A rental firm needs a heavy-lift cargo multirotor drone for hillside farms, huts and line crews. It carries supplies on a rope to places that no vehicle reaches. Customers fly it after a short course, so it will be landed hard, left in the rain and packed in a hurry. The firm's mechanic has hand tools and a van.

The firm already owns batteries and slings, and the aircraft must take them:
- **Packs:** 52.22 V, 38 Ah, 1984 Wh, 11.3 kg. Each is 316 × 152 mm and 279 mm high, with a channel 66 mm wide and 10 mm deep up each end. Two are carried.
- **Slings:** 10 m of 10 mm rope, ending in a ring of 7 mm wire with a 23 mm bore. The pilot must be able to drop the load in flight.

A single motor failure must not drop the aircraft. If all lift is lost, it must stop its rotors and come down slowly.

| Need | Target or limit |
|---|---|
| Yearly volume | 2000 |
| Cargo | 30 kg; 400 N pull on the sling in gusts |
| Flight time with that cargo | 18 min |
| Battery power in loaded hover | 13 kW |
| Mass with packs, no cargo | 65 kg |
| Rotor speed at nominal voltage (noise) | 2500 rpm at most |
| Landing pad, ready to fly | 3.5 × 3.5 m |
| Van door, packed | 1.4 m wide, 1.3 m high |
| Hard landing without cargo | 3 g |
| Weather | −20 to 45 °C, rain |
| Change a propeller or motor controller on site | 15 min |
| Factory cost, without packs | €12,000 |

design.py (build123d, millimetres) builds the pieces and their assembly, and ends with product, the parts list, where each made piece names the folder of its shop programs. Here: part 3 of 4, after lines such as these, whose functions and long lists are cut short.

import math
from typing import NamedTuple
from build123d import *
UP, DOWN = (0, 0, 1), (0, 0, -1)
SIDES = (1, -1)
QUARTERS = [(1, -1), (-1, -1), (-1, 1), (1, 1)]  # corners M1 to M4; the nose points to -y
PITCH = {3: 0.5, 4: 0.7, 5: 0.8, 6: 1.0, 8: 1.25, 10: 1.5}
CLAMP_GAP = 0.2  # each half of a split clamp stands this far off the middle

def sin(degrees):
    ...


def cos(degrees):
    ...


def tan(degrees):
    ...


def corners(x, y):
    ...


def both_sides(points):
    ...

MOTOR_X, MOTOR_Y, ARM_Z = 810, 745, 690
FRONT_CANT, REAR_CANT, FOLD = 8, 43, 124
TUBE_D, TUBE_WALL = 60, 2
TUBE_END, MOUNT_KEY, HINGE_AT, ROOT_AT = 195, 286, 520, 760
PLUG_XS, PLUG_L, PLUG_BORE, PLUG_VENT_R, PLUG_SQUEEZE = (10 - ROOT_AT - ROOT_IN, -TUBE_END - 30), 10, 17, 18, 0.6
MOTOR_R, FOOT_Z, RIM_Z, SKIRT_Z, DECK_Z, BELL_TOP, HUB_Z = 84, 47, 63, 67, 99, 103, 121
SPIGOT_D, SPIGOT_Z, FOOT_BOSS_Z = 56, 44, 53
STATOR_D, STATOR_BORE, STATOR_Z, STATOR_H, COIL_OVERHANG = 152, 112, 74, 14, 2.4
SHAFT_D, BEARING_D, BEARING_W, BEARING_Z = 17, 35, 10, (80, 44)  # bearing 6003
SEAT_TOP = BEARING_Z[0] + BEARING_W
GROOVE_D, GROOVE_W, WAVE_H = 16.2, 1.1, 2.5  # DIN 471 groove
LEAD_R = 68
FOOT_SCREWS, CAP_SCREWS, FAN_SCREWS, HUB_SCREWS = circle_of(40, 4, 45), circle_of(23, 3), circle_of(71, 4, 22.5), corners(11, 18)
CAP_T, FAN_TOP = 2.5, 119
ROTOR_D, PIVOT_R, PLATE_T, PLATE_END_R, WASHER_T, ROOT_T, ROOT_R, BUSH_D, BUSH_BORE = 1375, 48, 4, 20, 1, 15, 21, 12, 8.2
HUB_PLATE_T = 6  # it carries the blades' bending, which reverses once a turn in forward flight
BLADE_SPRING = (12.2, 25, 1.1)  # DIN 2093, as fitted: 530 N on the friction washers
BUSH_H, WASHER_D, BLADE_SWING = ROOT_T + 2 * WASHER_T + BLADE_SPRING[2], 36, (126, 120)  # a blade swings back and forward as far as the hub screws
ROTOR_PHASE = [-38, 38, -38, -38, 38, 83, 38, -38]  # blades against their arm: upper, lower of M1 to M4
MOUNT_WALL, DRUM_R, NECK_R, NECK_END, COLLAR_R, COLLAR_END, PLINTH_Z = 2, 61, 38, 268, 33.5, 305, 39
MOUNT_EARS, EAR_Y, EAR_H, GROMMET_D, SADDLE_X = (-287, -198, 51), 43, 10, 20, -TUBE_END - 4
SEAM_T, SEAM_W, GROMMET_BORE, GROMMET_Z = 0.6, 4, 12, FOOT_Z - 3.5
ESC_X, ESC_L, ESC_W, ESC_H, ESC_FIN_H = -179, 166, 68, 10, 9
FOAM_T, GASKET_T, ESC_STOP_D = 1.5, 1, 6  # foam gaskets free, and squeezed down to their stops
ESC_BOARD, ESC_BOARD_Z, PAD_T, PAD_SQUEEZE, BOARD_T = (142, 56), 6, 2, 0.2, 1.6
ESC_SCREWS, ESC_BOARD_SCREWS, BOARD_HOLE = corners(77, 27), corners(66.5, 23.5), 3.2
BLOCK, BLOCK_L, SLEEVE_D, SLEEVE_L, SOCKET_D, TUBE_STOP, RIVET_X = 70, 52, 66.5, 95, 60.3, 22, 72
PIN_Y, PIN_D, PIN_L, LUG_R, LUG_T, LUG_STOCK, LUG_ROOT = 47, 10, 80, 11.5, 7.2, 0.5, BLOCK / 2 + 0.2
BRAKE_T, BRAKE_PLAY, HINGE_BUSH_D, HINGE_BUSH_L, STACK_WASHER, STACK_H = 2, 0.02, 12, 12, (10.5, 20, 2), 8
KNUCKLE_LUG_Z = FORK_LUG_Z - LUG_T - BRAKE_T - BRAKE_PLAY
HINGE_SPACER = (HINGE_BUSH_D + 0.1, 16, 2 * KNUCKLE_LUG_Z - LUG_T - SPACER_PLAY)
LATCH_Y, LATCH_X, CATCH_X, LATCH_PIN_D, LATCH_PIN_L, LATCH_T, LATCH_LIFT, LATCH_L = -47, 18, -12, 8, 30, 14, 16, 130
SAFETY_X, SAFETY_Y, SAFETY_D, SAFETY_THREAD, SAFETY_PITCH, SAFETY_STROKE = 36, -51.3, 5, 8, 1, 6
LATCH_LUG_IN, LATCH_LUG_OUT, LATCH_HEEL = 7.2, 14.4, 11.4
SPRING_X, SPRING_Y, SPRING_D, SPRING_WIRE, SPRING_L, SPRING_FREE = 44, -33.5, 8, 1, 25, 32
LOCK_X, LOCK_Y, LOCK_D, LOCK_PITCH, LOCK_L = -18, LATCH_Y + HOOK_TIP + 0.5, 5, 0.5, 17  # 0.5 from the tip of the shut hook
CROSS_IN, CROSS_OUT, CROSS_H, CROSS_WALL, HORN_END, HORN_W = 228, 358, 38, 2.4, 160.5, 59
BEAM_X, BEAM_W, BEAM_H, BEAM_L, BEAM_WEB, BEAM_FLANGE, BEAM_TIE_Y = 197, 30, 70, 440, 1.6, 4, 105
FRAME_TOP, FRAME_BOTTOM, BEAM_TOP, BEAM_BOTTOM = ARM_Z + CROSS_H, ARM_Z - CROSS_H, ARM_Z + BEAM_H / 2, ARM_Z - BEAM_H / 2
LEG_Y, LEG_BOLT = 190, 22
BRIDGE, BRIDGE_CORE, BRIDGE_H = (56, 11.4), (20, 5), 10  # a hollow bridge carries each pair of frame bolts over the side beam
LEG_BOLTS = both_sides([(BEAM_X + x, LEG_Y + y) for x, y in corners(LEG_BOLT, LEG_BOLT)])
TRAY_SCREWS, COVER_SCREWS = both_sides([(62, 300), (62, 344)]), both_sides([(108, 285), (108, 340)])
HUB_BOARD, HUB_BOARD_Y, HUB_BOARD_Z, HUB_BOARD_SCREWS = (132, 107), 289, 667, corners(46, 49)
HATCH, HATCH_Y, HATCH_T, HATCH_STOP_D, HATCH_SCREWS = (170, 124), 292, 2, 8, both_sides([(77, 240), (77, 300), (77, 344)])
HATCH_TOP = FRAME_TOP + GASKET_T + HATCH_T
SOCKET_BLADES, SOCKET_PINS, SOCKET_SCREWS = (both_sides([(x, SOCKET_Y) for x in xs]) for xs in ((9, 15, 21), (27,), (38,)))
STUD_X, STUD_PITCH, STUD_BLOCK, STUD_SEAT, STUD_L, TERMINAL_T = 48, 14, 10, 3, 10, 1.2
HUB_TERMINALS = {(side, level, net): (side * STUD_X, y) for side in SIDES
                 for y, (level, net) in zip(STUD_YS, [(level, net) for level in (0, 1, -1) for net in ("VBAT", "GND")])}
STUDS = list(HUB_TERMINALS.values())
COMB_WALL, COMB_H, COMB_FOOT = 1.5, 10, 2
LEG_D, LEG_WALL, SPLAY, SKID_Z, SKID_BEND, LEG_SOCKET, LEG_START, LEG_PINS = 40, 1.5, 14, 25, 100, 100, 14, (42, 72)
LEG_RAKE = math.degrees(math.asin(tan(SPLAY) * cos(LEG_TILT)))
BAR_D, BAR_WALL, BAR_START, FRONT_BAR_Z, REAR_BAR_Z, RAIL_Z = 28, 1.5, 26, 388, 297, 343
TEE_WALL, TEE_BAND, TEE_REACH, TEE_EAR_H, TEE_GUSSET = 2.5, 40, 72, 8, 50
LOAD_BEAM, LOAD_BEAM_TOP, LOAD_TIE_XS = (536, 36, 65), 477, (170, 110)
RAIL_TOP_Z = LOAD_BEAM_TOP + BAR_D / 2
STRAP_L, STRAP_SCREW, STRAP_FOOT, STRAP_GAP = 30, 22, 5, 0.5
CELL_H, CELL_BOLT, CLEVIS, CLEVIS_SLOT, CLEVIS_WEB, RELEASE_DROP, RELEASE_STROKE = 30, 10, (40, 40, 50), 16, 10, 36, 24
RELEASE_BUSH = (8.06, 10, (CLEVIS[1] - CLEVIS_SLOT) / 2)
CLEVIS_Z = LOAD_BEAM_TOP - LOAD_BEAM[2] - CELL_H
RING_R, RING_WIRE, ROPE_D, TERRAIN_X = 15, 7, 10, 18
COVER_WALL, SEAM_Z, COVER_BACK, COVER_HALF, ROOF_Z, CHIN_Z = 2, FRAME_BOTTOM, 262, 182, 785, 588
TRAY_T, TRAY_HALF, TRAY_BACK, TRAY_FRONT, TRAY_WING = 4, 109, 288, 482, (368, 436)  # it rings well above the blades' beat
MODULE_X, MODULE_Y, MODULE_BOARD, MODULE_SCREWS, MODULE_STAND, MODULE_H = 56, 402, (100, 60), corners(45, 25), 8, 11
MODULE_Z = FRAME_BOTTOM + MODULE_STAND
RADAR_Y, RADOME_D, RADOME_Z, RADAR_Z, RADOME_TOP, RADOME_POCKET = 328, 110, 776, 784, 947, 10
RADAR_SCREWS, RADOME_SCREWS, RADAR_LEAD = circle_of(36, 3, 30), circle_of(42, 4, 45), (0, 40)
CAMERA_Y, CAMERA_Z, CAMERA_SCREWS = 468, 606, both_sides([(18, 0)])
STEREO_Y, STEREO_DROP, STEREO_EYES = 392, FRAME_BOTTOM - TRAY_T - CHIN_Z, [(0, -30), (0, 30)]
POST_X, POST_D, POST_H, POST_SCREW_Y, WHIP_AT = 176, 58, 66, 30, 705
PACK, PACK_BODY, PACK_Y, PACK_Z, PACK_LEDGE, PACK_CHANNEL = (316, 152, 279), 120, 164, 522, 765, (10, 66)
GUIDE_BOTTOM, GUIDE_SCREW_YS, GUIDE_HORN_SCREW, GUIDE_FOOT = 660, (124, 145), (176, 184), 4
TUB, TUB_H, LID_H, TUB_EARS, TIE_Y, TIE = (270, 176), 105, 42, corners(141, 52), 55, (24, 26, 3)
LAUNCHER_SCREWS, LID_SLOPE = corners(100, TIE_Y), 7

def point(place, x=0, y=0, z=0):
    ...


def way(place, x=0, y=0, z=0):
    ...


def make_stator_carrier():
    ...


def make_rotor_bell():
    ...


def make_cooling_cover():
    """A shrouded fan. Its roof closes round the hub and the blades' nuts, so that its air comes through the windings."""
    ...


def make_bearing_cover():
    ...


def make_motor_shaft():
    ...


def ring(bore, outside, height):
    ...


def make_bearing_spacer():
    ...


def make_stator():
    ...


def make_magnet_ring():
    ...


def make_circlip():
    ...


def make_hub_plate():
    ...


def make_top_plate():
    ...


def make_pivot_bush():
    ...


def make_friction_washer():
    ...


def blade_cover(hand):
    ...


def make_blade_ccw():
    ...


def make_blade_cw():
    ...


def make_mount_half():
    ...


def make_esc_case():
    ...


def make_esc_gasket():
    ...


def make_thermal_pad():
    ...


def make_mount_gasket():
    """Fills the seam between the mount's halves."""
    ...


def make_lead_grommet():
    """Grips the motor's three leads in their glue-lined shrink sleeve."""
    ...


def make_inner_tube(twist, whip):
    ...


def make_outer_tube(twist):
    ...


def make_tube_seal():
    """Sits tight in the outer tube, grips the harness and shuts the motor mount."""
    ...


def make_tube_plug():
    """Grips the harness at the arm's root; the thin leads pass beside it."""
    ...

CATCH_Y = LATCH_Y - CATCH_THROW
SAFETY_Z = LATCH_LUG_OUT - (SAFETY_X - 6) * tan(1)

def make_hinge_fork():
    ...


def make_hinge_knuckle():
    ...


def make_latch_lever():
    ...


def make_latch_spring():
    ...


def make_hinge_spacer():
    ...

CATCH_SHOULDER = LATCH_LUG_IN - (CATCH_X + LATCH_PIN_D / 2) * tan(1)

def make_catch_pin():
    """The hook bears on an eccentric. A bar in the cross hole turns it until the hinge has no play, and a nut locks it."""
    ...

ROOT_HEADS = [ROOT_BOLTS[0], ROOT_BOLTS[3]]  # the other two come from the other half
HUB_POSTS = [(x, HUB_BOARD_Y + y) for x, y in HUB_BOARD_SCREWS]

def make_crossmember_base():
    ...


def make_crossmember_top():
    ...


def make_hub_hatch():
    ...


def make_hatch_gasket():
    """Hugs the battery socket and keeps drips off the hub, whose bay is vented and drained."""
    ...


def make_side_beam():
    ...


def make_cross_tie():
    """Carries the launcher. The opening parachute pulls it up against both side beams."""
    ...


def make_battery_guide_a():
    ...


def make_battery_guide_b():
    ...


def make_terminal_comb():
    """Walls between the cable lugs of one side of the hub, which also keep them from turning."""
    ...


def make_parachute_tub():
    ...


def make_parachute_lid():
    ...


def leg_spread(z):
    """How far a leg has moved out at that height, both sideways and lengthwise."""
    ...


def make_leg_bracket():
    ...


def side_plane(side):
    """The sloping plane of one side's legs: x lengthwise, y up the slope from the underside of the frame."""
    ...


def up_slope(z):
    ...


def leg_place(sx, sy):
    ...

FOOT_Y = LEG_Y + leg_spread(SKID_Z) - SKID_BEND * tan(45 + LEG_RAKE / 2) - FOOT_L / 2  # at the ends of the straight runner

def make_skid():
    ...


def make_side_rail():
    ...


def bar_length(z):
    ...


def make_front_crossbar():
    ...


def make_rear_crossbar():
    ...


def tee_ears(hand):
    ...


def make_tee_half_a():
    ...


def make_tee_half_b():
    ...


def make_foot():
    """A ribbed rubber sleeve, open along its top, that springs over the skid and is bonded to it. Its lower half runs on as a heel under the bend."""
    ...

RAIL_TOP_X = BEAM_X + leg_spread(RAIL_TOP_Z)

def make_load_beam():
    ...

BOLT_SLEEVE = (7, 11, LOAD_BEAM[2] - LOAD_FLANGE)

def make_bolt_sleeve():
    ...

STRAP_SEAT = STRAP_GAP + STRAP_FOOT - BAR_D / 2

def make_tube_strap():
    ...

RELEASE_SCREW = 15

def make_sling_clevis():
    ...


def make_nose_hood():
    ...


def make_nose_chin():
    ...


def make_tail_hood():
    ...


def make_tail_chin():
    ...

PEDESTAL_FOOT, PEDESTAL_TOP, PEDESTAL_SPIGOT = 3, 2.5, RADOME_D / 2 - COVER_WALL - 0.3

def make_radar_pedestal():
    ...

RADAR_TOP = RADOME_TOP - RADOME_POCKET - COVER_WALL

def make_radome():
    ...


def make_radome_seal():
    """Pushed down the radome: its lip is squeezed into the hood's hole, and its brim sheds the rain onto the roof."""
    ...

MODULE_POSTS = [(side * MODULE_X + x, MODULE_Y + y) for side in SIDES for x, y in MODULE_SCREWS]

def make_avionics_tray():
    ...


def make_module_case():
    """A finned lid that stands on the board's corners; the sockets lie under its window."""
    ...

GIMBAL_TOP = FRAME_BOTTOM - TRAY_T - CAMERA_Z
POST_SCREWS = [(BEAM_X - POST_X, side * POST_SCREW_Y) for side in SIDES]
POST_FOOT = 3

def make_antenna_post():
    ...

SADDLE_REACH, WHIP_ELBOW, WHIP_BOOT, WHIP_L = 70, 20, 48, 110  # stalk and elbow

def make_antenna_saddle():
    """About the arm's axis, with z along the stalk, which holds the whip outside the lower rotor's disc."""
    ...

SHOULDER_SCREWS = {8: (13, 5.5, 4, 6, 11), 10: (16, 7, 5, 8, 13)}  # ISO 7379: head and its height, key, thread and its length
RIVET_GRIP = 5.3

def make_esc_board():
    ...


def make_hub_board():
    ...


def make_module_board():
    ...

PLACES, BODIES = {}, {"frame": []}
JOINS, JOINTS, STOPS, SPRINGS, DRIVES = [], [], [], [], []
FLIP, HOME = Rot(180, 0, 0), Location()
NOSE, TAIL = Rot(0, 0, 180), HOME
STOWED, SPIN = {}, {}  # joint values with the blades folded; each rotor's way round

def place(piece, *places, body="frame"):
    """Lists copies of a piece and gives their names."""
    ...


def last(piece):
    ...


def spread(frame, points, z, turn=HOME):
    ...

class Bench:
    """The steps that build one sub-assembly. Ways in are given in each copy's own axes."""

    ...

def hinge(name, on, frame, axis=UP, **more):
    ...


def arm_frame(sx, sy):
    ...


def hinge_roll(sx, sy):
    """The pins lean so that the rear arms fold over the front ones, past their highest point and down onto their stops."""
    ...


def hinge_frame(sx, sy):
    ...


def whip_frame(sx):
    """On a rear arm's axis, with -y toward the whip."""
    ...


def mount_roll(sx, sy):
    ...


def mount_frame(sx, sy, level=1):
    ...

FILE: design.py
def rotors_of(k):
    """Name, level, stator frame and rotor frame of corner k's two motors."""
    for level, word, phase in zip(SIDES, ("upper", "lower"), ROTOR_PHASE[2 * k:]):
        base = mount_frame(*QUARTERS[k], level)
        yield f"M{k + 1} {word}", level, base, base * Rot(0, 0, level * phase), phase


def build_motor(name, arm, level, base, turning):
    rotor = Bench(f"{name} bell", f"{name} rotor")
    bell = rotor.put("Rotor bell", turning)
    magnets = rotor.put("Motor magnet ring", turning, DOWN, join=(bell, "glue"))
    shaft = rotor.put("Motor shaft", turning, travel=100, join=(bell, "press"))
    rotor.put("Wave washer", turning * Pos(0, 0, SEAT_TOP), DOWN)
    motor = Bench(f"{name} motor", arm)
    carrier = motor.put("Stator carrier", base)
    for z in BEARING_Z:
        rings = place("Bearing outer ring", base * Pos(0, 0, z), body=arm) + place("Bearing inner ring", base * Pos(0, 0, z), body=rotor.body)
        motor.step(rings, way(base, z=-1), 60)
        JOINS.extend([[rings[0], carrier, "press"], [rings[1], shaft, "press"]])  # the inner rings are a push fit, held by the circlip
        if z > SPIGOT_Z:
            motor.put("Bearing spacer", base * Pos(0, 0, SPIGOT_Z + BEARING_W), DOWN)
    stator = motor.put("Motor stator", base, join=(carrier, "glue"))
    motor.take(rotor, way(base, z=1), 70)
    motor.put("Circlip", turning * Pos(0, 0, SPIGOT_Z - 1), DOWN, join=(shaft, "snap"), body=rotor.body)
    motor.put("Bearing cover", base, DOWN)
    motor.put("Small screw", spread(base, CAP_SCREWS, SPIGOT_Z - CAP_T, FLIP))
    hinge(rotor.body, arm, base * Pos(0, 0, SEAT_TOP), (0, 0, level))
    DRIVES.append({"joint": rotor.body, "by": [stator, magnets], "rated": 10, "peak": 15, "speed": 15000})
    return motor


def build_propeller(name, level, turning, phase, hand):
    bench = Bench(f"{name} propeller", f"{name} rotor")
    pivots = [turning * Rot(0, 0, angle) * Pos(PIVOT_R, 0, HUB_Z + HUB_PLATE_T) for angle in (0, 180)]
    bench.put("Hub plate", turning * Pos(0, 0, HUB_Z))
    bench.put("Pivot bush", pivots)
    bench.put("Friction washer", pivots)
    for side, letter, pivot in zip(SIDES, "AB", pivots):
        joint, seat = f"{name} blade {letter}", pivot * Pos(0, 0, WASHER_T + ROOT_T / 2) * Rot(90 - 90 * level, 0, 0)
        shell, word = Bench(f"{joint} bonding", joint), "CCW" if hand > 0 else "CW"
        copy = shell.put(f"Blade {word}", seat)
        shell.put(f"Blade cover {word}", seat, DOWN, 30, (copy, "glue"))  # toughened epoxy on plasma-treated faces
        bench.take(shell, way(pivot, z=1), 60)
        washer = bench.put("Friction washer", pivot * Pos(0, 0, WASHER_T + ROOT_T))
        hinge(joint, bench.body, seat, range=sorted([-hand * BLADE_SWING[0], hand * BLADE_SWING[1]]), holds_by=[washer, copy])
        STOWED[joint] = side * 90
    bench.put("Blade spring washer", [pivot * Pos(0, 0, BUSH_H - BLADE_SPRING[2]) for pivot in pivots])
    bench.put("Top plate", turning * Pos(0, 0, HUB_Z + HUB_PLATE_T + BUSH_H))
    bench.put("Blade bolt", [pivot * Pos(0, 0, BUSH_H + PLATE_T) for pivot in pivots])
    bench.put("Lock nut M8", [pivot * Pos(0, 0, -HUB_PLATE_T) * FLIP for pivot in pivots])
    STOWED[bench.body], SPIN[bench.body] = 90 - phase, hand
    return bench


def esc_frame(base):
    return base * Pos(ESC_X, 0, PLINTH_Z + GASKET_T)


def build_esc(name, arm, base):
    bench, case = Bench(f"{name} speed controller", arm), esc_frame(base)
    shell = bench.put("ESC case", case)
    bench.put("Thermal pad", case * Pos(0, 0, ESC_BOARD_Z), DOWN, join=(shell, "glue"))
    bench.put("ESC board", case * Pos(0, 0, ESC_BOARD_Z) * FLIP)
    bench.put("Board screw", spread(case, ESC_BOARD_SCREWS, ESC_BOARD_Z - BOARD_T, FLIP))
    return bench


def build_arm(k):
    sx, sy = QUARTERS[k]
    arm, latch, joint = f"M{k + 1} arm", f"M{k + 1} latch", hinge_frame(sx, sy)
    rivets = lambda out: [joint * turn * Pos(out * RIVET_X, 0, TUBE_D / 2 - TUBE_WALL - 0.25 + RIVET_GRIP) for turn in (HOME, FLIP)]
    outer = Bench(f"M{k + 1} outer arm", arm)
    knuckle = outer.put("Hinge knuckle", joint)
    outer.put("Hinge spacer", joint * Pos(0, PIN_Y, -HINGE_SPACER[2] / 2), (0, 1, 0))
    for turn in (HOME, FLIP):
        face = joint * Pos(0, PIN_Y) * turn * Pos(0, 0, KNUCKLE_LUG_Z + LUG_T / 2)
        outer.put("Hinge bush", face * Pos(0, 0, BRAKE_T / 2 - HINGE_BUSH_L), join=(knuckle, "press"))
        brake = outer.put("Hinge brake washer", face, join=(knuckle, "glue"))
    tube = outer.put(f"Outer tube M{k + 1}", joint * Pos(TUBE_STOP, 0), (1, 0, 0), 100, (knuckle, "glue"))
    for rivet in rivets(1):
        outer.put("Tube rivet", rivet)
    bench = Bench(f"M{k + 1} arm assembly")
    fork = bench.put("Hinge fork", joint)
    bench.put("Lock sensor", joint * Pos(LOCK_X, LOCK_Y) * Rot(-90, 0, 0), DOWN)
    inner = bench.put(f"Inner tube M{k + 1}", joint * Pos(-TUBE_STOP, 0) * Rot(0, 0, 180), (1, 0, 0), 100, (fork, "glue"))
    if sy > 0:
        saddle = bench.put("Antenna saddle", whip_frame(sx) * Rot(90, 0, 0), join=(inner, "glue"))
        bench.put("Whip antenna", whip_frame(sx) * Pos(0, -SADDLE_REACH - 0.15 - WHIP_ELBOW), (0, -1, 0), join=(saddle, "glue"))
    for rivet in rivets(-1):
        bench.put("Tube rivet", rivet)
    bench.take(outer, way(joint, 1), 80)
    pin = joint * Pos(0, PIN_Y) * (FLIP if sx == sy else HOME)
    bench.put("Stack washer", pin * Pos(0, 0, BLOCK / 2))
    bench.put("Hinge spring stack", pin * Pos(0, 0, BLOCK / 2 + STACK_WASHER[2]))
    bench.put("Hinge bolt", pin * Pos(0, 0, PIN_L - BLOCK / 2), travel=110)
    bench.put("Stack washer", pin * FLIP * Pos(0, 0, BLOCK / 2))
    bench.put("Hinge washer", pin * FLIP * Pos(0, 0, BLOCK / 2 + STACK_WASHER[2]))
    bench.put("Lock nut M8", pin * FLIP * Pos(0, 0, BLOCK / 2 + STACK_WASHER[2] + 1.6))
    # Seal and plug ride on the harness, which is drawn through the open tubes before the mount goes on
    root_plug, tip_seal = (arm_frame(sx, sy) * Pos(x, 0) * Rot(0, 90, 0) for x in PLUG_XS)
    bench.put("Tube seal", tip_seal, join=(tube, "press"), body=arm)
    bench.put("Tube plug", root_plug, DOWN, join=(inner, "press"))
    for name, level, base, *_ in rotors_of(k):
        half = Bench(f"{name} mount", arm)
        shell = half.put("Motor mount half", base, join=(tube, "clamp"))
        half.put("Lead grommet", base * Pos(-LEAD_R, 0, GROMMET_Z), DOWN, join=(shell, "press"))
        if level > 0:
            half.put("Mount gasket", base * Pos(0, 0, CLAMP_GAP - SEAM_T), DOWN, join=(shell, "glue"))
        bench.take(half, way(base, z=1), 60)
    for _, _, base, *_ in rotors_of(k):
        bench.put("Mount screw with thread lock", spread(base, [(x, EAR_Y) for x in MOUNT_EARS], EAR_H), body=arm)
    seat = joint * Pos(SPRING_X, SPRING_Y) * Rot(90, 0, 0)
    spring = bench.put("Latch spring", seat, body=arm)
    lever = bench.put("Latch lever", joint * Pos(LATCH_X, LATCH_Y), (0, -1, 0), body=latch)
    pivot = joint * Pos(LATCH_X, LATCH_Y, (LATCH_PIN_L - 1.6) / 2)
    bench.put("Latch bolt", pivot, body=arm)
    bench.put("Hinge washer", pivot * FLIP * Pos(0, 0, LATCH_PIN_L - 1.6), body=arm)
    bench.put("Lock nut M6", pivot * FLIP * Pos(0, 0, LATCH_PIN_L), body=arm)
    catch = bench.put("Catch pin", joint * Pos(CATCH_X, CATCH_Y))
    bench.put("Lock nut M5", joint * Pos(CATCH_X, CATCH_Y, CATCH_SHOULDER - LATCH_LUG_IN - LATCH_LUG_OUT) * FLIP)
    safety, plunger = f"M{k + 1} safety pin", joint * Pos(SAFETY_X, SAFETY_Y, SAFETY_Z)
    unit = place("Safety plunger", plunger, body=arm) + place("Safety pin", plunger, body=safety)
    bench.step(unit, way(joint, z=1), 40)
    # The latch holds the arm open, and the safety pin holds the latch; the brake washers hold the arm wherever it is let go
    hinge(arm, "frame", joint * Pos(0, PIN_Y), range=[0, FOLD], holds_by=[brake, fork], after={safety: SAFETY_STROKE, latch: LATCH_LIFT})
    hinge(latch, arm, joint * Pos(LATCH_X, LATCH_Y), range=[0, LATCH_LIFT], after={safety: SAFETY_STROKE})
    JOINTS.append({"name": safety, "type": "slide", "on": arm, "moves": safety, "at": point(plunger), "axis": way(joint, z=1), "range": [0, SAFETY_STROKE], "holds_by": unit})
    STOPS.extend({"joint": arm, "at": angle, "between": [knuckle, fork]} for angle in (0, FOLD))
    STOPS.extend([{"joint": latch, "at": 0, "between": [lever, catch]}, {"joint": latch, "at": LATCH_LIFT, "between": [lever, tube]}])
    SPRINGS.append({"copy": spring, "from": [arm, point(seat)], "to": [latch, point(seat, z=SPRING_L)]})
    for name, level, base, turning, _ in rotors_of(k):
        bench.take(build_motor(name, arm, level, base, turning), way(base, z=1), 60)
        bench.put("Motor screw with thread lock", spread(base, FOOT_SCREWS, FOOT_BOSS_Z), travel=100, body=arm)
        bench.put("Cooling cover", turning, body=f"{name} rotor")
        bench.put("Cooling cover screw", spread(turning, FAN_SCREWS, FAN_TOP), body=f"{name} rotor")
    return bench


def clamp_bar(bench, piece, at, ends, z):
    """A bar between two legs, in a tee clamp at each end. ends: the corner and the way the bar leaves it."""
    tees = []
    for (sx, sy), branch in ends:
        origin = (sx * (BEAM_X + leg_spread(z)), sy * (LEG_Y + leg_spread(z)), z)
        tees.append((Plane(origin, branch, Vector(branch).cross(Vector(way(leg_place(sx, sy), z=1)))).location, "Skid-1" if sx > 0 else "Skid-2"))
    (near, near_skid), (far, far_skid) = tees
    halves = []
    for half, frame, skid, hand in (("Tee half B", near * FLIP, near_skid, -1), ("Tee half A", far, far_skid, 1)):
        halves.append(bench.put(half, frame, join=(skid, "clamp")))
        # Laid on the leg lower down, and slid up under the gusset of the tee above
        bench.steps[-1] = {"put": halves[-1:], "path": [way(frame * Rot(0, 0, -hand * LEG_RAKE), y=-hand * TEE_GUSSET), way(frame, z=40)]}
    bench.step(place(piece, at), way(near, z=1), 60)
    halves += [bench.put("Tee half A", near, travel=40, join=(near_skid, "clamp")), bench.put("Tee half B", far * FLIP, travel=40, join=(far_skid, "clamp"))]
    JOINS.extend([half, last(piece), "clamp"] for half in halves)
    for tee in (near, far):
        bench.put("Tee screw with thread lock", spread(tee, tee_ears(1), TEE_EAR_H), travel=40)


def clamp_crossbar(bench, piece, sy, z):
    clamp_bar(bench, piece, Pos(-bar_length(z) / 2, sy * (LEG_Y + leg_spread(z)), z) * Rot(0, 90, 0), [((sx, sy), (-sx, 0, 0)) for sx in SIDES], z)


def strap_down(bench, frame, tube):
    bench.put("Tube strap", frame, travel=40, join=(tube, "clamp"))
    bench.put("Frame screw with thread lock", spread(frame, [(0, side * STRAP_SCREW) for side in SIDES], STRAP_SEAT), travel=40)


LAMP = Pos(0, -LEG_Y - leg_spread(FRONT_BAR_Z), FRONT_BAR_Z)
TERRAIN = Pos(TERRAIN_X, LEG_Y + leg_spread(REAR_BAR_Z), REAR_BAR_Z)
RELEASE = Pos(0, CLEVIS[1] / 2, CLEVIS_Z - RELEASE_DROP) * Rot(-90, 0, 0)
RING_Z = CLEVIS_Z - RELEASE_DROP + 4 + RING_WIRE / 2 - RING_R
HOOK = Pos(130, -330, 6) * Rot(0, 0, 20)

def build_gear(line):
    line.put("Skid", [side_plane(side) for side in SIDES])
    clamp_crossbar(line, "Front crossbar", -1, FRONT_BAR_Z)
    for n, side in enumerate(SIDES, 1):
        line.put("Foot", [side_plane(side) * Pos(sy * FOOT_Y, up_slope(SKID_Z)) * Rot(0, sy * 90, 0) for sy in SIDES], (0, -1, 0), join=(f"Skid-{n}", "glue"))
        clamp_bar(line, "Side rail", side_plane(side), [((side, sy), (0, -sy, 0)) for sy in SIDES[::-side]], RAIL_Z)
    clamp_crossbar(line, "Rear crossbar", 1, REAR_BAR_Z)
    sling = Bench("sling")
    sling.put("Load beam", Pos(0, 0, LOAD_BEAM_TOP - LOAD_BEAM[2] / 2))
    sling.put("Load cell", Pos(0, 0, CLEVIS_Z), DOWN)
    sling.put("Bolt sleeve", spread(HOME, both_sides([(CELL_BOLT, 0)]), LOAD_BEAM_TOP - BOLT_SLEEVE[2]), travel=70)
    sling.put("Load cell bolt with thread lock", spread(HOME, both_sides([(CELL_BOLT, 0)]), LOAD_BEAM_TOP), travel=90)
    clevis = sling.put("Sling clevis", Pos(0, 0, CLEVIS_Z), DOWN)
    for end in (NOSE, TAIL):
        sling.put("Release bush", end * RELEASE * Pos(0, 0, -RELEASE_BUSH[2]), join=(clevis, "press"))
    sling.put("Clevis screw with thread lock", Pos(0, 0, CLEVIS_Z - CLEVIS_WEB) * FLIP, travel=70)
    sling.put("Rope ring", Pos(0, 0, RING_Z) * Rot(90, 0, 0), (0, -1, 0))
    unit = place("Release actuator", RELEASE) + place("Release pin", RELEASE, body="release")
    sling.step(unit, (0, 1, 0), 60)
    sling.put("Small screw", spread(RELEASE, both_sides([(RELEASE_SCREW, 0)]), 3), travel=100)
    JOINTS.append({"name": "release", "type": "slide", "on": "frame", "moves": "release", "at": point(RELEASE), "axis": [0, 1, 0], "range": [0, RELEASE_STROKE]})
    DRIVES.append({"joint": "release", "by": unit, "rated": 600, "peak": 800, "speed": 10})
    line.take(sling, DOWN, 60)
    line.put("Cargo hook", HOOK)
    for n, side in enumerate(SIDES, 1):
        strap_down(line, Pos(side * RAIL_TOP_X, 0, RAIL_TOP_Z) * Rot(0, 0, 90), f"Side rail-{n}")
    for piece, frame, bar in (("Flood lamp", LAMP, "Front crossbar-1"), ("Terrain radar", TERRAIN, "Rear crossbar-1")):
        line.put(piece, frame * Pos(0, 0, -BAR_D / 2), DOWN, join=(bar, "clamp"))
        strap_down(line, frame, bar)
    for sx, sy in QUARTERS:
        leg = leg_place(sx, sy)
        line.put("Leg bracket", leg, travel=100, join=("Skid-1" if sx > 0 else "Skid-2", "glue"))
        seats = [((LEG_D + 9) / 2 - (16 + down - 5) * tan(1), -down) for down in LEG_PINS]
        line.put("Leg bolt", [leg * Pos(0, skin, z) * Rot(-90, 0, 0) for skin, z in seats], travel=70)  # cross pins through the hollow socket, tightened to 3 N m only
        line.put("Lock nut M5", [leg * Pos(0, -skin, z) * Rot(90, 0, 0) for skin, z in seats], travel=20)


def build_frame(line):
    ends = [end * Pos(0, 0, ARM_Z) for end in (NOSE, TAIL)]
    line.put("Crossmember base", [end * Rot(0, 180, 0) for end in ends], DOWN)
    line.put("Side beam", [Pos(side * BEAM_X, 0, ARM_Z) * Rot(0, 0, 90 * side) for side in SIDES])
    for word, end in (("front", NOSE), ("rear", TAIL)):
        hub = Bench(f"{word} power hub")
        board = hub.put("Power hub board", end * Pos(0, HUB_BOARD_Y, HUB_BOARD_Z))
        hub.put("Terminal stud", spread(end * Pos(0, HUB_BOARD_Y), STUDS, HUB_BOARD_Z + BOARD_T), join=(board, "solder"))
        hub.put("Terminal comb", [end * Pos(0, HUB_BOARD_Y, HUB_BOARD_Z + BOARD_T) * turn for turn in (NOSE, TAIL)])
        hub.put("Battery socket", end, join=(board, "solder"))
        line.take(hub, UP, 80)
        line.put("Small screw", spread(end, HUB_POSTS, HUB_BOARD_Z + BOARD_T + COMB_FOOT), travel=100)
    for k, (sx, sy) in enumerate(QUARTERS):
        line.take(build_arm(k), UP, 80)
        JOINS.extend([f"Crossmember {half}-{1 if sy < 0 else 2}", f"Inner tube M{k + 1}-1", "clamp"] for half in ("base", "top"))
    for end in (NOSE, TAIL):
        line.put("Lock nut M5", spread(end * Pos(0, HUB_BOARD_Y), STUDS, HUB_BOARD_Z + BOARD_T + STUD_SEAT + TERMINAL_T))
    line.put("Crossmember top", ends, travel=90)
    for end in ends:
        line.put("Frame bolt with thread lock", spread(end, LEG_BOLTS, CROSS_H + BRIDGE_H), travel=110)  # they squeeze the hollow beam: tightened crosswise to 3 N m
        for half in (end, end * Rot(0, 180, 0)):
            line.put("Root bolt with thread lock", spread(half, ROOT_HEADS, CROSS_H), travel=70)  # they squeeze the carbon tube: tightened to 6 N m
    for end, screws in ((NOSE, HATCH_SCREWS[:2]), (TAIL, HATCH_SCREWS)):  # the radar's pedestal shares the other four
        line.put("Hatch gasket", end * Pos(0, 0, FRAME_TOP))
        line.put("Hub hatch", end * Pos(0, 0, HATCH_TOP - HATCH_T))
        line.put("Cover screw with nylon lock patch", spread(end, screws + SOCKET_SCREWS, HATCH_TOP))
    for k in range(4):
        arm = f"M{k + 1} arm"
        for name, _, base, *_ in rotors_of(k):
            line.put("ESC gasket", base * Pos(ESC_X, 0, PLINTH_Z), body=arm)
            line.take(build_esc(name, arm, base), way(base, z=1), 60)
            line.put("Case screw", spread(esc_frame(base), ESC_SCREWS, ESC_H), body=arm)
    for sx, sy in QUARTERS:
        line.put("Battery guide A" if sx == sy else "Battery guide B", Pos(sx * BEAM_X, sy * PACK_Y, BEAM_TOP) * Rot(0, 0, 90 - 90 * sx), travel=90)
        line.put("Cover screw with nylon lock patch", [Pos(sx * BEAM_X, sy * y, BEAM_TOP + GUIDE_FOOT) for y in GUIDE_SCREW_YS]
                 + [Pos(sx * GUIDE_HORN_SCREW[0], sy * GUIDE_HORN_SCREW[1], FRAME_TOP + GUIDE_FOOT)])
    line.put("Cross tie", [Pos(0, side * TIE_Y, BEAM_BOTTOM) for side in SIDES], DOWN)
    line.put("Beam screw with nylon lock patch", spread(HOME, corners(BEAM_X, TIE_Y), BEAM_BOTTOM - TIE[2], FLIP), travel=40)


MODULES = {"Flight control board": NOSE * Pos(MODULE_X, MODULE_Y, MODULE_Z), "Payload board": NOSE * Pos(-MODULE_X, MODULE_Y, MODULE_Z),
           "Radio board": TAIL * Pos(MODULE_X, MODULE_Y, MODULE_Z), "Parachute board": TAIL * Pos(-MODULE_X, MODULE_Y, MODULE_Z)}
RADAR, CAMERA, STEREO = NOSE * Pos(0, RADAR_Y), NOSE * Pos(0, CAMERA_Y, CAMERA_Z), NOSE * Pos(0, STEREO_Y, FRAME_BOTTOM - TRAY_T)
VIDEO = TAIL * Pos(0, STEREO_Y, FRAME_BOTTOM - TRAY_T)
POSTS = [Pos(side * POST_X, 0, BEAM_TOP) * Rot(0, 0, 90 - 90 * side) for side in SIDES]


def build_avionics(line):
    for word, end, boards in (("nose", NOSE, list(MODULES)[:2]), ("tail", TAIL, list(MODULES)[2:])):
        bench = Bench(f"{word} avionics")
        bench.put("Avionics tray", end * Pos(0, 0, FRAME_BOTTOM - TRAY_T))
        bench.put("Module damper", spread(end, MODULE_POSTS, FRAME_BOTTOM))
        piece, seat = ("Stereo camera", STEREO) if end is NOSE else ("Video transmitter", VIDEO)
        bench.put(piece, seat, DOWN)
        bench.put("Small screw", spread(seat, CAMERA_SCREWS, TRAY_T))
        for board in boards:
            bench.put(board, MODULES[board])
            bench.put("Module case", MODULES[board] * Pos(0, 0, BOARD_T))
            bench.put("Case screw", spread(MODULES[board], MODULE_SCREWS, BOARD_T + MODULE_H))
        if end is NOSE:
            unit = place("Camera gimbal", CAMERA) + place("Camera head", CAMERA, body="camera tilt")
            bench.step(unit, DOWN, 40)
            bench.put("Small screw", spread(CAMERA, CAMERA_SCREWS, GIMBAL_TOP + TRAY_T))
            hinge("camera tilt", "frame", CAMERA, (-1, 0, 0), range=[0, 90])
            DRIVES.append({"joint": "camera tilt", "by": unit, "rated": 0.03, "peak": 0.06, "speed": 120})
        line.take(bench, DOWN, 60)
        line.put("Cover screw with nylon lock patch", spread(end, TRAY_SCREWS, FRAME_BOTTOM - TRAY_T, FLIP))
    bench = Bench("radar")
    bench.put("Radar pedestal", RADAR)
    bench.put("Obstacle radar", RADAR)
    bench.put("Cover screw with nylon lock patch", spread(RADAR, RADAR_SCREWS, RADAR_Z - PEDESTAL_TOP, FLIP), travel=80)
    bench.put("Radome", RADAR, travel=180)
    bench.put("Small screw", spread(RADAR, RADOME_SCREWS, RADAR_TOP + COVER_WALL))
    line.take(bench, UP, 60)
    line.put("Cover screw with nylon lock patch", spread(NOSE, HATCH_SCREWS[2:], HATCH_TOP + PEDESTAL_FOOT))
    for word, post in zip(("right", "left"), POSTS):
        bench = Bench(f"{word} positioning antenna")
        bench.put("Antenna post", post)
        bench.put("RTK antenna", post * Pos(0, 0, POST_H))
        bench.put("Antenna nut", post * Pos(0, 0, POST_H - 2.5) * FLIP, travel=80)
        line.take(bench, UP, 60)
        line.put("Beam screw with nylon lock patch", spread(post, POST_SCREWS, POST_FOOT))


def build_outfit(line):
    tub = Pos(0, 0, BEAM_BOTTOM)
    box = line.put("Parachute tub", tub, travel=160)
    line.put("Parachute launcher", tub * Pos(0, 0, COVER_WALL), travel=120)
    line.put("Launcher screw with nylon lock patch", spread(tub, LAUNCHER_SCREWS, -TIE[2], FLIP), travel=40)
    line.put("Parachute canopy", tub * Pos(0, 0, COVER_WALL), travel=120)
    line.put("Parachute lid", tub * Pos(0, 0, TUB_H))
    line.put("Lid clip", spread(tub, TUB_EARS, TUB_H + 2.5), join=(box, "press"))
    for word, end in (("Nose", NOSE), ("Tail", TAIL)):
        line.put(f"{word} hood", end, travel=310)
        line.put("Cover screw with nylon lock patch", spread(end, COVER_SCREWS, FRAME_TOP + COVER_WALL), travel=70)
        line.put(f"{word} chin", end, DOWN, 80)
        line.put("Cover screw with nylon lock patch", spread(end, COVER_SCREWS, FRAME_BOTTOM - COVER_WALL, FLIP), travel=70)
    line.put("Radome seal", RADAR * Pos(0, 0, ROOF_Z), travel=180, join=("Radome-1", "press"))
    for k, (sx, sy) in enumerate(QUARTERS):
        for name, level, base, turning, phase in rotors_of(k):
            line.take(build_propeller(name, level, turning, phase, -sx * sy * level), way(base, z=1), 60)
            line.put("Hub screw with thread lock", spread(turning, HUB_SCREWS, HUB_Z + HUB_PLATE_T), body=f"{name} rotor")
    for n in range(1, 5):
        fold = next(joint for joint in JOINTS if joint["name"] == f"M{n} arm")
        fold["after"].update({joint: angle for joint, angle in STOWED.items() if joint.startswith((f"M{n}", f"M{5 - n}"))})
    for n, end in enumerate((NOSE, TAIL), 1):
        pack = line.put("Battery pack", end, travel=300)
        JOINS.extend([pack, f"Battery guide {hand}-{n}", "snap"] for hand in "AB")  # the pack's handle draws the barbs back


LINE = Bench("aircraft")
for stage in (build_gear, build_frame, build_avionics, build_outfit):
    stage(LINE)


# Wiring
#
# 52 V rail: two packs, 280 A in a loaded hover. Each pack feeds the hub in its crossmember, and a 25 mm2 pair in each side beam ties the hubs.
#   Each of the eight motors (35 A, 77 A for seconds) has a 60 A fuse on the hub, a 10 mm2 silicone pair (75 A) inside its arm, and its own speed controller.
# 12 V rails: a 4 A converter on each hub. Each avionics board runs on both, through a fuse and a diode each. What hangs on a board has its own fuse:
#   obstacle radar and cameras (flight control), lamp (payload), terrain radar and video (radio) on the near rail, and the release on the far one.
# Commands: each speed controller has a throttle line of its own beside the CAN bus. Radars, cameras and video are on separate CAN buses.
# Stop: over CAN to the speed controllers, and by a pulse train from the radio or parachute board on the stop line, which opens both packs' main switches.
#   A sensor in each hinge blocks arming while its latch is open (front: flight control, rear: parachute board).

PACK_VOLTS, ESC_AMPS, PHASE_AMPS = 52.22, 35, 50
CAN, SENSOR_CAN = ["CANH", "CANL"], ["CAN2H", "CAN2L", "GND"]
NODE_NETS, TIE_NETS, ESC_NETS = ["NEAR12", "FAR12", *CAN, "STOP", "GND"], ["OUT12", "FAR12", *CAN, "STOP"], [*CAN, "THROTTLE", "SGND"]
RADAR_NETS, CAMERA_NETS, VIDEO_NETS = ([supply, *SENSOR_CAN] for supply in ("RADAR12", "CAMERA12", "VIDEO12"))
LAMP_NETS, CELL_NETS, LAUNCH_NETS = ["LAMP12", "LAMP_N"], ["+3V3", "CELL_P", "CELL_N", "GND"], ["+12V", "VALVE"]
RELEASE_NETS, THROTTLE_NETS = ["MOTOR_A", "MOTOR_B", "+3V3", "POSITION", "GND"], [f"THROTTLE{n}" for n in range(1, 9)]
FLIGHT_SOCKETS, THROTTLE_SOCKET, PAYLOAD_SOCKETS, LAUNCH_SOCKET = (-13.5, -33.7, -24), 15, (11.5, 20, 31.5), 28
RADIO_SOCKETS, VIDEO_SOCKET, LOCK_SOCKETS = (-28, 11, 17, 26, 33), -15, {-1: (26.5, 34.8), 1: (-14, -24)}
BRANCHES = [(side, level) for side in SIDES for level in SIDES]
HUB_SOCKETS = {**{(side, level): ((side * 31, 42.5 - 4.5 * level), [*CAN, net, "GND"]) for (side, level), net in zip(BRANCHES, THROTTLE_NETS)},
               **{("module", side): ((side * 16.5, 47), [f"FEED{n}", *NODE_NETS[1:]]) for n, side in enumerate(SIDES, 1)},
               "tie": ((0, 47), TIE_NETS), "throttle": ((0, 38), THROTTLE_NETS[:4])}
HUB_REFS = {key: f"J{number}" for number, key in enumerate([*HUB_TERMINALS, *HUB_SOCKETS], 2)}
HARNESSES, KEYED, FOLD_SLACK = [], {"keyed": "colour and label"}, 62
BULLET = {"by": "bullet", "mm2": 10, "amps": 100}  # gold-plated 5.5 mm motor plugs
SIGNALS = ("CAN", "THROTTLE", "STOP", "POSITION", "+3V3")
COLOURS = {"VBAT": "red", "GND": "black", "SGND": "black", "FAR12": "pink", "CANH": "yellow", "CANL": "green", "CAN2H": "yellow", "CAN2L": "green", "+3V3": "orange", "CELL_N": "blue",
           "MOTOR_A": "brown", "MOTOR_B": "blue", **dict(zip(THROTTLE_NETS, ("white", "grey", "violet", "blue") * 2))}


def stud_net(key):
    """The plus stud of a motor lies behind its fuse."""
    side, level, net = key
    return f"BRANCH{1 + BRANCHES.index((side, level))}" if level and net == "VBAT" else net


def hub_end(sy, key):
    """A plug on the front (-1) or rear hub, or a lug on one of its studs."""
    if key in HUB_SOCKETS:
        return {"board": f"Power hub board-{1 if sy < 0 else 2}", "ref": HUB_REFS[key], **KEYED}
    number = list(HUB_TERMINALS).index(key) + len(STUDS) * (sy > 0)
    return {"on": f"Terminal stud-{number + 1}", "by": "ring M5", "at": point(PLACES["Terminal stud"][number], z=STUD_SEAT), "out": [sy * key[0], 0, 0], "row": UP}


def board_end(board, number, **more):
    return {"board": f"{board}-1", "ref": f"J{number}", **KEYED, **more}


def lead(copy, frame, at, out, **more):
    return {"on": copy, "by": "lead", "at": point(frame, *at), "out": way(frame, *out), **more}


def hold(frame, at, along, **how):
    return {"at": point(frame, *at), "along": way(frame, *along), **how}


def cable(nets, amps, start="a", end="b", far=None, first=1):
    """A screened cable, pin to pin. far: the nets' names at its second end."""
    cores = [[net if net == other else f"{net}>{other}", str(first + k), str(1 + k), COLOURS.get(net, "red" if "12" in net else "white"), 0.02 if net.startswith(SIGNALS) else amps]
             for k, (net, other) in enumerate(zip(nets, far or nets))]
    return {"kind": f"{len(nets)}x{0.2 if amps > 0.4 else 0.14} screened cable", "d": {2: 3.2, 3: 3.2, 4: 3.8, 5: 4.2, 6: 4.6}[len(nets)], "from": start, "to": end, "cores": cores}


def link(name, after, a, b, what, run, holds=None):
    """One cable from a to b."""
    HARNESSES.append({"name": name, "after": after, "ends": {"a": a, "b": b}, "holds": holds or {}, "runs": [["a", *run, "b"]], "cables": [what]})


def wire_arm(k):
    """The trunk winds loosely through the tubes, and straightens as the arm folds."""
    sx, sy = QUARTERS[k]
    arm, side = arm_frame(sx, sy), sx * sy
    root, tip = PLUG_XS
    coil = [point(hinge_frame(sx, sy), HINGE_AT + root + (tip - root) * n / 9, 15 * cos(80 * n + 8), 15 * sin(80 * n + 8)) for n in range(1, 9)]
    ends, runs, wires, cables = {}, [{"via": ["root", tip - root + FOLD_SLACK, *coil, "tip"], "cover": "braid"}], [], []
    holds = {"tip": hold(arm, (tip, 0, 0), (1, 0, 0), by=f"Tube seal-{k + 1}"), "root": hold(arm, (root, 0, 0), (1, 0, 0), by=f"Tube plug-{k + 1}")}
    on_bench, in_frame = f"Tube plug-{k + 1}", {"after": f"@M{k + 1} arm assembly"}
    for number, (name, level, base, *_) in enumerate(rotors_of(k), 2 * k + 1):
        word, esc = name.split()[1], f"ESC board-{number}"
        ends |= {f"{word} feed": {"board": esc, "ref": "J1", **BULLET}, f"{word} signal": {"board": esc, "ref": "J3", **KEYED}, f"hub {word} signal": hub_end(sy, (side, level)) | in_frame}
        runs += [["tip", 92, point(base, -178, 10, 0), f"{word} feed"], ["tip", 112, f"{word} signal"], [f"hub {word} signal", 150, "root"]]
        cables.append(cable(HUB_SOCKETS[side, level][1], 0.02, f"hub {word} signal", f"{word} signal", ESC_NETS))
        for pin, net in enumerate(("VBAT", "GND"), 1):
            ends[f"hub {word} {net}"] = hub_end(sy, (side, level, net)) | in_frame
            runs.append([f"hub {word} {net}", 106, "root"])
            wires.append([f"{stud_net((side, level, net))}>{net}" if net == "VBAT" else net, f"hub {word} {net}.1", f"{word} feed.{pin}", f"10 mm2 silicone {COLOURS[net]}", ESC_AMPS])
        HARNESSES.append({"name": f"{name} phases", "after": f"ESC gasket-{number}",
                          "runs": [["esc", 108, point(base, -104, 0, 12), "grommet"], {"via": ["grommet", 29, "motor"], "cover": "shrink"}],
                          "holds": {"grommet": hold(base, (-LEAD_R, 0, GROMMET_Z - 0.75), UP, by=f"Lead grommet-{number}")},
                          "ends": {"esc": {"board": esc, "ref": "J2", **BULLET},
                                   "motor": lead(f"Motor stator-{number}", base, (-LEAD_R, 0, STATOR_Z - COIL_OVERHANG), DOWN, row=way(base, y=1), pitch=4)},
                          "wires": [[net, f"esc.{pin}", f"motor.{pin}", "6 mm2 silicone black", PHASE_AMPS] for pin, net in enumerate("UVW", 1)]})
    HARNESSES.append({"name": f"M{k + 1} arm", "after": on_bench, "ends": ends, "holds": holds, "runs": runs, "wires": wires, "cables": cables})
    joint, channel = hinge_frame(sx, sy), 1 + (side < 0)
    socket = board_end(*(("Flight control board", 4 + channel) if sy < 0 else ("Parachute board", 2 + channel)), after="@tail avionics")
    through = [[sy * (-22 + 12 * side), sy * (CROSS_OUT - 4), 706], [sx * 70, sy * 300, 712], "plug", (276, 286, 280, 280)[k], point(joint, -90, -23), point(joint, -37, -14)]
    link(f"M{k + 1} lock cable", on_bench, socket, lead(f"Lock sensor-{k + 1}", joint, (LOCK_X, LOCK_Y + LOCK_L, 0), (0, 1, 0)),
         cable(["LOCK12", f"LOCK{channel}", "GND"], 0.02) | {"kind": "3x0.14 cable", "d": 2.6}, [(310, 320, 240, 280)[k], *through],
         {"plug": hold(arm, (root, 0, PLUG_VENT_R + 3), (1, 0, 0), by="glue", on=holds["root"]["by"])})


def into_beam(sx, sy, z):
    """Points that lead a cable from a crossmember into a side beam."""
    return [[sx * x, sy * y, z] for x, y in ((120, 252), (160, 252), (190, 238), (BEAM_X, 205))]


def wire_frame():
    for n, (sx, word) in enumerate(zip(SIDES, ("right", "left")), 1):
        ends, holds, runs = {}, {}, [["front", 2 * BEAM_TIE_Y + 2, "rear"]]
        for name, sy in (("front", -1), ("rear", 1)):
            ends |= {f"{name} {net}": hub_end(sy, (sx * sy, 0, net)) | {"mm2": 25} for net in ("VBAT", "GND")}  # lugs DIN 46234 5-25
            runs += [[f"{name} {net}", length, *into_beam(sx, sy, z)[1:], name] for net, length, z in (("VBAT", 262, 668), ("GND", 272, 680))]
            holds[name] = hold(HOME, (sx * BEAM_X, sy * BEAM_TIE_Y, BEAM_BOTTOM + 13.2), (0, 1, 0), tie=f"Side beam-{n}")
        HARNESSES.append({"name": f"Hub tie {word}", "after": "@rear power hub", "ends": ends, "holds": holds, "runs": runs,
                          "wires": [[net, f"front {net}.1", f"rear {net}.1", f"25 mm2 silicone {COLOURS[net]}", 2 * ESC_AMPS] for net in ("VBAT", "GND")]})
    crossed = cable(TIE_NETS, 1.7, far=[*TIE_NETS[1::-1], *TIE_NETS[2:]])
    crossed["cores"][0][2], crossed["cores"][1][2] = "2", "1"
    link("Hub signal tie", "@rear power hub", hub_end(-1, "tie"), hub_end(1, "tie"), crossed, [980, [60, -300, 708], *into_beam(1, -1, 700), *into_beam(1, 1, 700)[::-1], [60, 300, 708]])
    for board, sy, side, amps in (("Flight control board", -1, 1, 1.6), ("Payload board", -1, -1, 2.7), ("Radio board", 1, 1, 0.9), ("Parachute board", 1, -1, 0.5)):
        link(board.replace("board", "feed"), "@rear power hub", hub_end(sy, ("module", side)), board_end(board, 1, after="@tail avionics"),
             cable(HUB_SOCKETS["module", side][1], amps, far=NODE_NETS), [108, [sy * side * 36, sy * CROSS_OUT, 702]])
    HARNESSES.append({"name": "Throttle", "after": "@rear power hub",
                      "ends": {"control": board_end("Flight control board", 7, after="@tail avionics"), "front": hub_end(-1, "throttle"), "rear": hub_end(1, "throttle")},
                      "runs": [["control", 135, [-40, -CROSS_OUT, 708], "front"],
                               ["control", 1015, [-44, -CROSS_OUT, 708], [-55, -300, 708], *into_beam(-1, -1, 706), *into_beam(-1, 1, 706)[::-1], [-55, 290, 708], "rear"]],
                      "cables": [cable(THROTTLE_NETS[k:k + 4], 0.02, "control", end, THROTTLE_NETS[:4], k + 1) for k, end in ((0, "front"), (4, "rear"))]})
    link("Launcher cable", "Parachute launcher-1", board_end("Parachute board", 2), lead("Parachute launcher-1", HOME, (-5, 0, BEAM_BOTTOM - 2), (-1, 0, 0)), cable(LAUNCH_NETS, 0.1),
         [650, [-12, CROSS_OUT, 704], [-50, 300, 706], *into_beam(-1, 1, 700), [-190, 40, 695], [-190, 0, BEAM_BOTTOM + 2], [-170, 0, 640], "tub", 106],
         {"tub": hold(HOME, (-110, 0, BEAM_BOTTOM - 1.8), (1, 0, 0), by="tape", on="Parachute tub-1")})
    coax = {"kind": "coax RG178", "d": 1.8, "from": "a", "to": "b"}
    for n, (sx, word, rtk, radio) in enumerate(((1, "right", 600, 390), (-1, "left", 755, 430)), 1):
        inward, arm = [[38, 372, 696], [sx * 20 + 15, 345, 706]], arm_frame(sx, 1)
        link(f"RTK lead {word}", "@tail avionics", board_end("Radio board", 5 - n, exit=[-1, 0, 0]), lead(f"RTK antenna-{n}", POSTS[n - 1], (0, 0, POST_H - 10), DOWN), coax,
             [rtk, *inward, *into_beam(sx, 1, 712), [sx * 194, 30, 704], [sx * 192, 0, BEAM_TOP - 1]])
        link(f"Radio lead {word}", f"@M{5 - n} arm assembly", board_end("Radio board", 7 - n, exit=[-1, 0, 0], after="@tail avionics"),
             lead(f"Whip antenna-{3 - n}", whip_frame(sx), (0, 6 - SADDLE_REACH, 0), (0, 1, 0)), coax,
             [radio, *inward, *(point(arm, x, -sx * PLUG_VENT_R) for x in (PLUG_XS[0] - 20, PLUG_XS[0] + 10, -WHIP_AT - 20)), point(whip_frame(sx), y=-TUBE_D / 2)])


def leg_tie(sy, z, bundle):
    off = (LEG_D + bundle) / 2 / math.sqrt(2)
    return hold(HOME, (BEAM_X + leg_spread(z) - off, sy * (LEG_Y + leg_spread(z) + off), z), (tan(SPLAY), sy * tan(SPLAY), -1), tie="Skid-1")


def belly_tape(sy, bundle):
    return hold(HOME, (105, sy * 251, FRAME_BOTTOM - bundle / 2), (1, 0, 0), by="tape", on=f"Crossmember base-{1 if sy < 0 else 2}")


def chin_to_leg(sy):
    """From the tray's hole out of the chin, along the crossmember and to the right leg."""
    through = lambda *points: [[x, sy * y, z] for x, y, z in points]
    return [*through((52, 453, 664), (52, 432, 628), (52, 380, 630), (56, 285, 639)), "belly", 180, *through((150, 249, 632), (192, 238, 585)), "leg"]


def wire_sensors():
    link("Radar cable", "@tail avionics", board_end("Flight control board", 2), lead("Obstacle radar-1", RADAR, (*RADAR_LEAD, RADAR_Z), DOWN), cable(RADAR_NETS, 1), [170])
    link("Camera cable", "@tail avionics", board_end("Flight control board", 3), lead("Camera gimbal-1", CAMERA, (2, 0, GIMBAL_TOP), UP), cable(CAMERA_NETS, 0.3), [150, [-14, -425, 706]])
    link("Stereo cable", "@tail avionics", board_end("Flight control board", 4), lead("Stereo camera-1", STEREO, (23, 0, -20), (1, 0, 0)), cable(CAMERA_NETS, 0.3),
         [235, [-40, -412, 704], [-52, -453, 668], [-54, -442, 632], [-52, -405, 630]])
    link("Video supply", "@tail avionics", board_end("Radio board", 7), lead("Video transmitter-1", VIDEO, (-23, -12, -14), (-1, 0, 0)), cable(VIDEO_NETS, 0.5),
         [290, [10, 420, 706], [-50, 453, 672], [-54, 442, 628], [-54, 400, 630]])
    link("Video lead", "@tail avionics", lead("Camera gimbal-1", CAMERA, (-3, 0, GIMBAL_TOP), UP), lead("Video transmitter-1", VIDEO, (0, 30, -10), (0, 1, 0)) | {"by": "SMA"},
         {"kind": "coax RG178", "d": 1.8, "from": "a", "to": "b"},
         [1310, [3, -430, 696], [0, -CROSS_OUT, 708], [-55, -290, 712], *into_beam(-1, -1, 712), *into_beam(-1, 1, 694)[::-1], [-55, 310, 712], [0, CROSS_OUT, 708], [0, 440, 690], [0, CAMERA_Y, FRAME_BOTTOM]])
    link("Terrain radar cable", "@radar", board_end("Radio board", 2), lead("Terrain radar-1", TERRAIN, (17, 0, -40), (1, 0, 0)), cable(RADAR_NETS, 0.2),
         [382, [34, 410, 700], *chin_to_leg(1), 160, "low", 205, [240, 305, 330], [190, 308, 290], "bar", 100],
         {"belly": belly_tape(1, 4.2), "leg": leg_tie(1, 530, 4.2), "low": leg_tie(1, 380, 4.2), "bar": hold(TERRAIN, (110, 0, -16.2), (-1, 0, 0), tie="Rear crossbar-1")})
    units = {"lamp": (lead("Flood lamp-1", LAMP, (44, 0, -40), (1, 0, 0)), LAMP_NETS, 0.9), "cell": (lead("Load cell-1", HOME, (25, 0, CLEVIS_Z + 14), (1, 0, 0)), CELL_NETS, 0.02),
             "release": (lead("Release actuator-1", RELEASE, (11, 0, 25), (1, 0, 0)), RELEASE_NETS, 1.7)}
    HARNESSES.append({
        "name": "Payload", "after": "@radar",
        "ends": {name: unit[0] for name, unit in units.items()} | {f"{name} plug": board_end("Payload board", number) for number, name in enumerate(units, 2)},
        "holds": {"fan": hold(HOME, (44, -425, 700), (0, -1, 0)), "belly": belly_tape(-1, 9), "leg": leg_tie(-1, 530, 9), "low": leg_tie(-1, 470, 9),
                  "bar": hold(LAMP, (130, 0, -16), (-1, 0, 0), tie="Front crossbar-1"),
                  **{name: hold(HOME, (x, -LOAD_BEAM[1] / 2 - 4, LOAD_BEAM_TOP - LOAD_BEAM[2] / 2), (-1, 0, 0), tie="Load beam-1") for name, x in zip(("beam", "sling"), LOAD_TIE_XS)}},
        "runs": [*([f"{name} plug", 65, "fan"] for name in units), {"via": ["fan", 318, *chin_to_leg(-1), 63, "low"], "cover": "braid"},
                 ["low", 180, [225, -275, 425], [180, -278, 385], "bar", 95, "lamp"], {"via": ["low", 300, [215, -235, 425], [220, -100, 440], "beam", 61, "sling"], "cover": "braid"},
                 ["sling", 112, [70, -24, 410], "cell"], ["sling", 180, [78, -26, 415], [60, 15, 362], "release"]],
        "cables": [cable(nets, amps, f"{name} plug", name) for name, (_, nets, amps) in units.items()]})


for corner in range(4):
    wire_arm(corner)
wire_frame()
wire_sensors()


# Materials, finishes and bought units

A380, AL, SHEET = "aluminium A380", "aluminium 6061-T6", "aluminium 5052-H32"
NYLON, ASA, EPDM = "PA6-GF30", "ASA", "rubber EPDM"
INSULATOR = "PBT-GF30 V0"
BLACK, GRAPHITE, PALE, ANODISED = "#1f1f22 paint", "#3a3a3e paint", "#cfccca paint", "#232326 anodised"
BLACK_PLASTIC, SHELL, CASE_GREY, BLADE_GREY = "#1f1f22 plastic", "#cfcfd4 plastic", "#77787b plastic", "#4b4744 plastic"
MOTOR = "frameless brushless outrunner motor 152 x 14, 36N42P, N42SH magnets, 48 rpm/V, 52 V 4000 W, sensorless"
PARACHUTE = "packed rescue parachute for 115 kg with bridle and gas launcher"
PLUNGER = "spring indexing plunger M8 x 1 with rest position, 5 mm pin"
PIN_PULLER = "linear actuator 12 V 20 W, 600 N, 800 N at stall, 10 mm/s, 24 mm stroke, with potentiometer"
GIMBAL = "pilot camera 12 V 3 W with coaxial video output, on a tilt gimbal motor with encoder"
STRAP_FEET = [(0, side * STRAP_SCREW) for side in SIDES]


def made(folder, material, finish):
    return {"folder": folder, "material": material, "finish": finish}


def bought(name, finish, grams, **more):
    return {"bought": name, "finish": finish, "grams": grams, **more}


def carbon_tube(length, grams, hand):
    return bought(f"carbon fibre tube {TUBE_D} x {TUBE_WALL}, {length} long, drilled for {hand}", "#2b2b2e plastic", grams, material="carbon fibre")


def thread(d, start, end, male=False, fine=0):
    return {"male": male, "d": d, "pitch": fine or PITCH[d], "from": start, "to": end}


def tapped(points, d, z0, z1):
    return [thread(d, (x, y, z0), (x, y, z1)) for x, y in points]


def shoulder_bolt(d, length, grams):
    *_, stud, reach = SHOULDER_SCREWS[d]
    return bought(f"shoulder screw ISO 7379 {d} x {length}", "stainless steel", grams, threads=[thread(stud, (0, 0, -length), (0, 0, -length - reach), True)])


def copies(piece, shape):
    return [at * shape for at in PLACES[piece]]


def each_corner(joint, value, numbers=(1, 2, 3, 4)):
    return {f"M{n} {joint}": value for n in numbers}


def spun(turns):
    return {rotor: hand * 360 * turns for rotor, hand in SPIN.items()}


if __name__ == "__main__":
    assembly = Compound(children=[
        *copies("Crossmember base", make_crossmember_base()),  # Crossmember base
        *copies("Crossmember top", make_crossmember_top()),  # Crossmember top
        *copies("Hub hatch", make_hub_hatch()),  # Hub hatch
        *copies("Hatch gasket", make_hatch_gasket()),  # Hatch gasket
        *copies("Terminal comb", make_terminal_comb()),  # Terminal comb
        *copies("Side beam", make_side_beam()),  # Side beam
        *copies("Cross tie", make_cross_tie()),  # Cross tie
        *copies("Battery guide A", make_battery_guide_a()),  # Battery guide A
        *copies("Battery guide B", make_battery_guide_b()),  # Battery guide B
        *copies("Leg bracket", make_leg_bracket()),  # Leg bracket
        *copies("Skid", make_skid()),  # Skid
        *copies("Side rail", make_side_rail()),  # Side rail
        *copies("Front crossbar", make_front_crossbar()),  # Front crossbar
        *copies("Rear crossbar", make_rear_crossbar()),  # Rear crossbar
        *copies("Tee half A", make_tee_half_a()),  # Tee half A
        *copies("Tee half B", make_tee_half_b()),  # Tee half B
        *copies("Foot", make_foot()),  # Foot
        *copies("Load beam", make_load_beam()),  # Load beam
        *copies("Tube strap", make_tube_strap()),  # Tube strap
        *copies("Bolt sleeve", make_bolt_sleeve()),  # Bolt sleeve
        *copies("Sling clevis", make_sling_clevis()),  # Sling clevis
        *copies("Hinge fork", make_hinge_fork()),  # Hinge fork
        *copies("Hinge knuckle", make_hinge_knuckle()),  # Hinge knuckle
        *copies("Hinge spacer", make_hinge_spacer()),  # Hinge spacer
        *copies("Latch lever", make_latch_lever()),  # Latch lever
        *copies("Catch pin", make_catch_pin()),  # Catch pin
        *copies("Latch spring", make_latch_spring()),  # Latch spring
        *copies("Motor mount half", make_mount_half()),  # Motor mount half
        *copies("Lead grommet", make_lead_grommet()),  # Lead grommet
        *copies("Tube plug", make_tube_plug()),  # Tube plug
        *copies("Tube seal", make_tube_seal()),  # Tube seal
        *copies("Mount gasket", make_mount_gasket()),  # Mount gasket
        *copies("ESC case", make_esc_case()),  # ESC case
        *copies("ESC gasket", make_esc_gasket()),  # ESC gasket
        *copies("Thermal pad", make_thermal_pad()),  # Thermal pad
        *copies("Stator carrier", make_stator_carrier()),  # Stator carrier
        *copies("Rotor bell", make_rotor_bell()),  # Rotor bell
        *copies("Cooling cover", make_cooling_cover()),  # Cooling cover
        *copies("Bearing cover", make_bearing_cover()),  # Bearing cover
        *copies("Motor shaft", make_motor_shaft()),  # Motor shaft
        *copies("Bearing spacer", make_bearing_spacer()),  # Bearing spacer
        *copies("Hub plate", make_hub_plate()),  # Hub plate
        *copies("Top plate", make_top_plate()),  # Top plate
        *copies("Pivot bush", make_pivot_bush()),  # Pivot bush
        *copies("Blade CCW", make_blade_ccw()),  # Blade CCW
        *copies("Blade CW", make_blade_cw()),  # Blade CW
        *copies("Blade cover CCW", blade_cover(1)),  # Blade cover CCW
        *copies("Blade cover CW", blade_cover(-1)),  # Blade cover CW
        *copies("Nose hood", make_nose_hood()),  # Nose hood
        *copies("Nose chin", make_nose_chin()),  # Nose chin
        *copies("Tail hood", make_tail_hood()),  # Tail hood
        *copies("Tail chin", make_tail_chin()),  # Tail chin
        *copies("Radar pedestal", make_radar_pedestal()),  # Radar pedestal
        *copies("Radome", make_radome()),  # Radome
        *copies("Radome seal", make_radome_seal()),  # Radome seal
        *copies("Antenna post", make_antenna_post()),  # Antenna post
        *copies("Antenna saddle", make_antenna_saddle()),  # Antenna saddle
        *copies("Parachute tub", make_parachute_tub()),  # Parachute tub
        *copies("Parachute lid", make_parachute_lid()),  # Parachute lid
        *copies("Avionics tray", make_avionics_tray()),  # Avionics tray
        *copies("Module case", make_module_case()),  # Module case
        *copies("ESC board", make_esc_board()),  # ESC board
        *copies("Power hub board", make_hub_board()),  # Power hub board
        *copies("Flight control board", make_module_board()),  # Flight control board
        *copies("Payload board", make_module_board()),  # Payload board
        *copies("Radio board", make_module_board()),  # Radio board
        *copies("Parachute board", make_module_board()),  # Parachute board

        *copies("Inner tube M1", make_inner_tube(hinge_roll(*QUARTERS[0]), False)),  # Inner tube M1
        *copies("Inner tube M2", make_inner_tube(hinge_roll(*QUARTERS[1]), False)),  # Inner tube M2
        *copies("Inner tube M3", make_inner_tube(hinge_roll(*QUARTERS[2]), True)),  # Inner tube M3
        *copies("Inner tube M4", make_inner_tube(hinge_roll(*QUARTERS[3]), True)),  # Inner tube M4
        *copies("Outer tube M1", make_outer_tube(mount_roll(*QUARTERS[0]) - hinge_roll(*QUARTERS[0]))),  # Outer tube M1
        *copies("Outer tube M2", make_outer_tube(mount_roll(*QUARTERS[1]) - hinge_roll(*QUARTERS[1]))),  # Outer tube M2
        *copies("Outer tube M3", make_outer_tube(mount_roll(*QUARTERS[2]) - hinge_roll(*QUARTERS[2]))),  # Outer tube M3
        *copies("Outer tube M4", make_outer_tube(mount_roll(*QUARTERS[3]) - hinge_roll(*QUARTERS[3]))),  # Outer tube M4
        *copies("Motor stator", make_stator()),  # Motor stator
        *copies("Motor magnet ring", make_magnet_ring()),  # Motor magnet ring
        *copies("Bearing outer ring", ring(23.2, BEARING_D, BEARING_W)),  # Bearing outer ring
        *copies("Bearing inner ring", ring(SHAFT_D, 22.8, BEARING_W)),  # Bearing inner ring
        *copies("Wave washer", ring(SHAFT_D + 0.3, 22.5, WAVE_H)),  # Wave washer
        *copies("Circlip", make_circlip()),  # Circlip
        *copies("Friction washer", make_friction_washer()),  # Friction washer
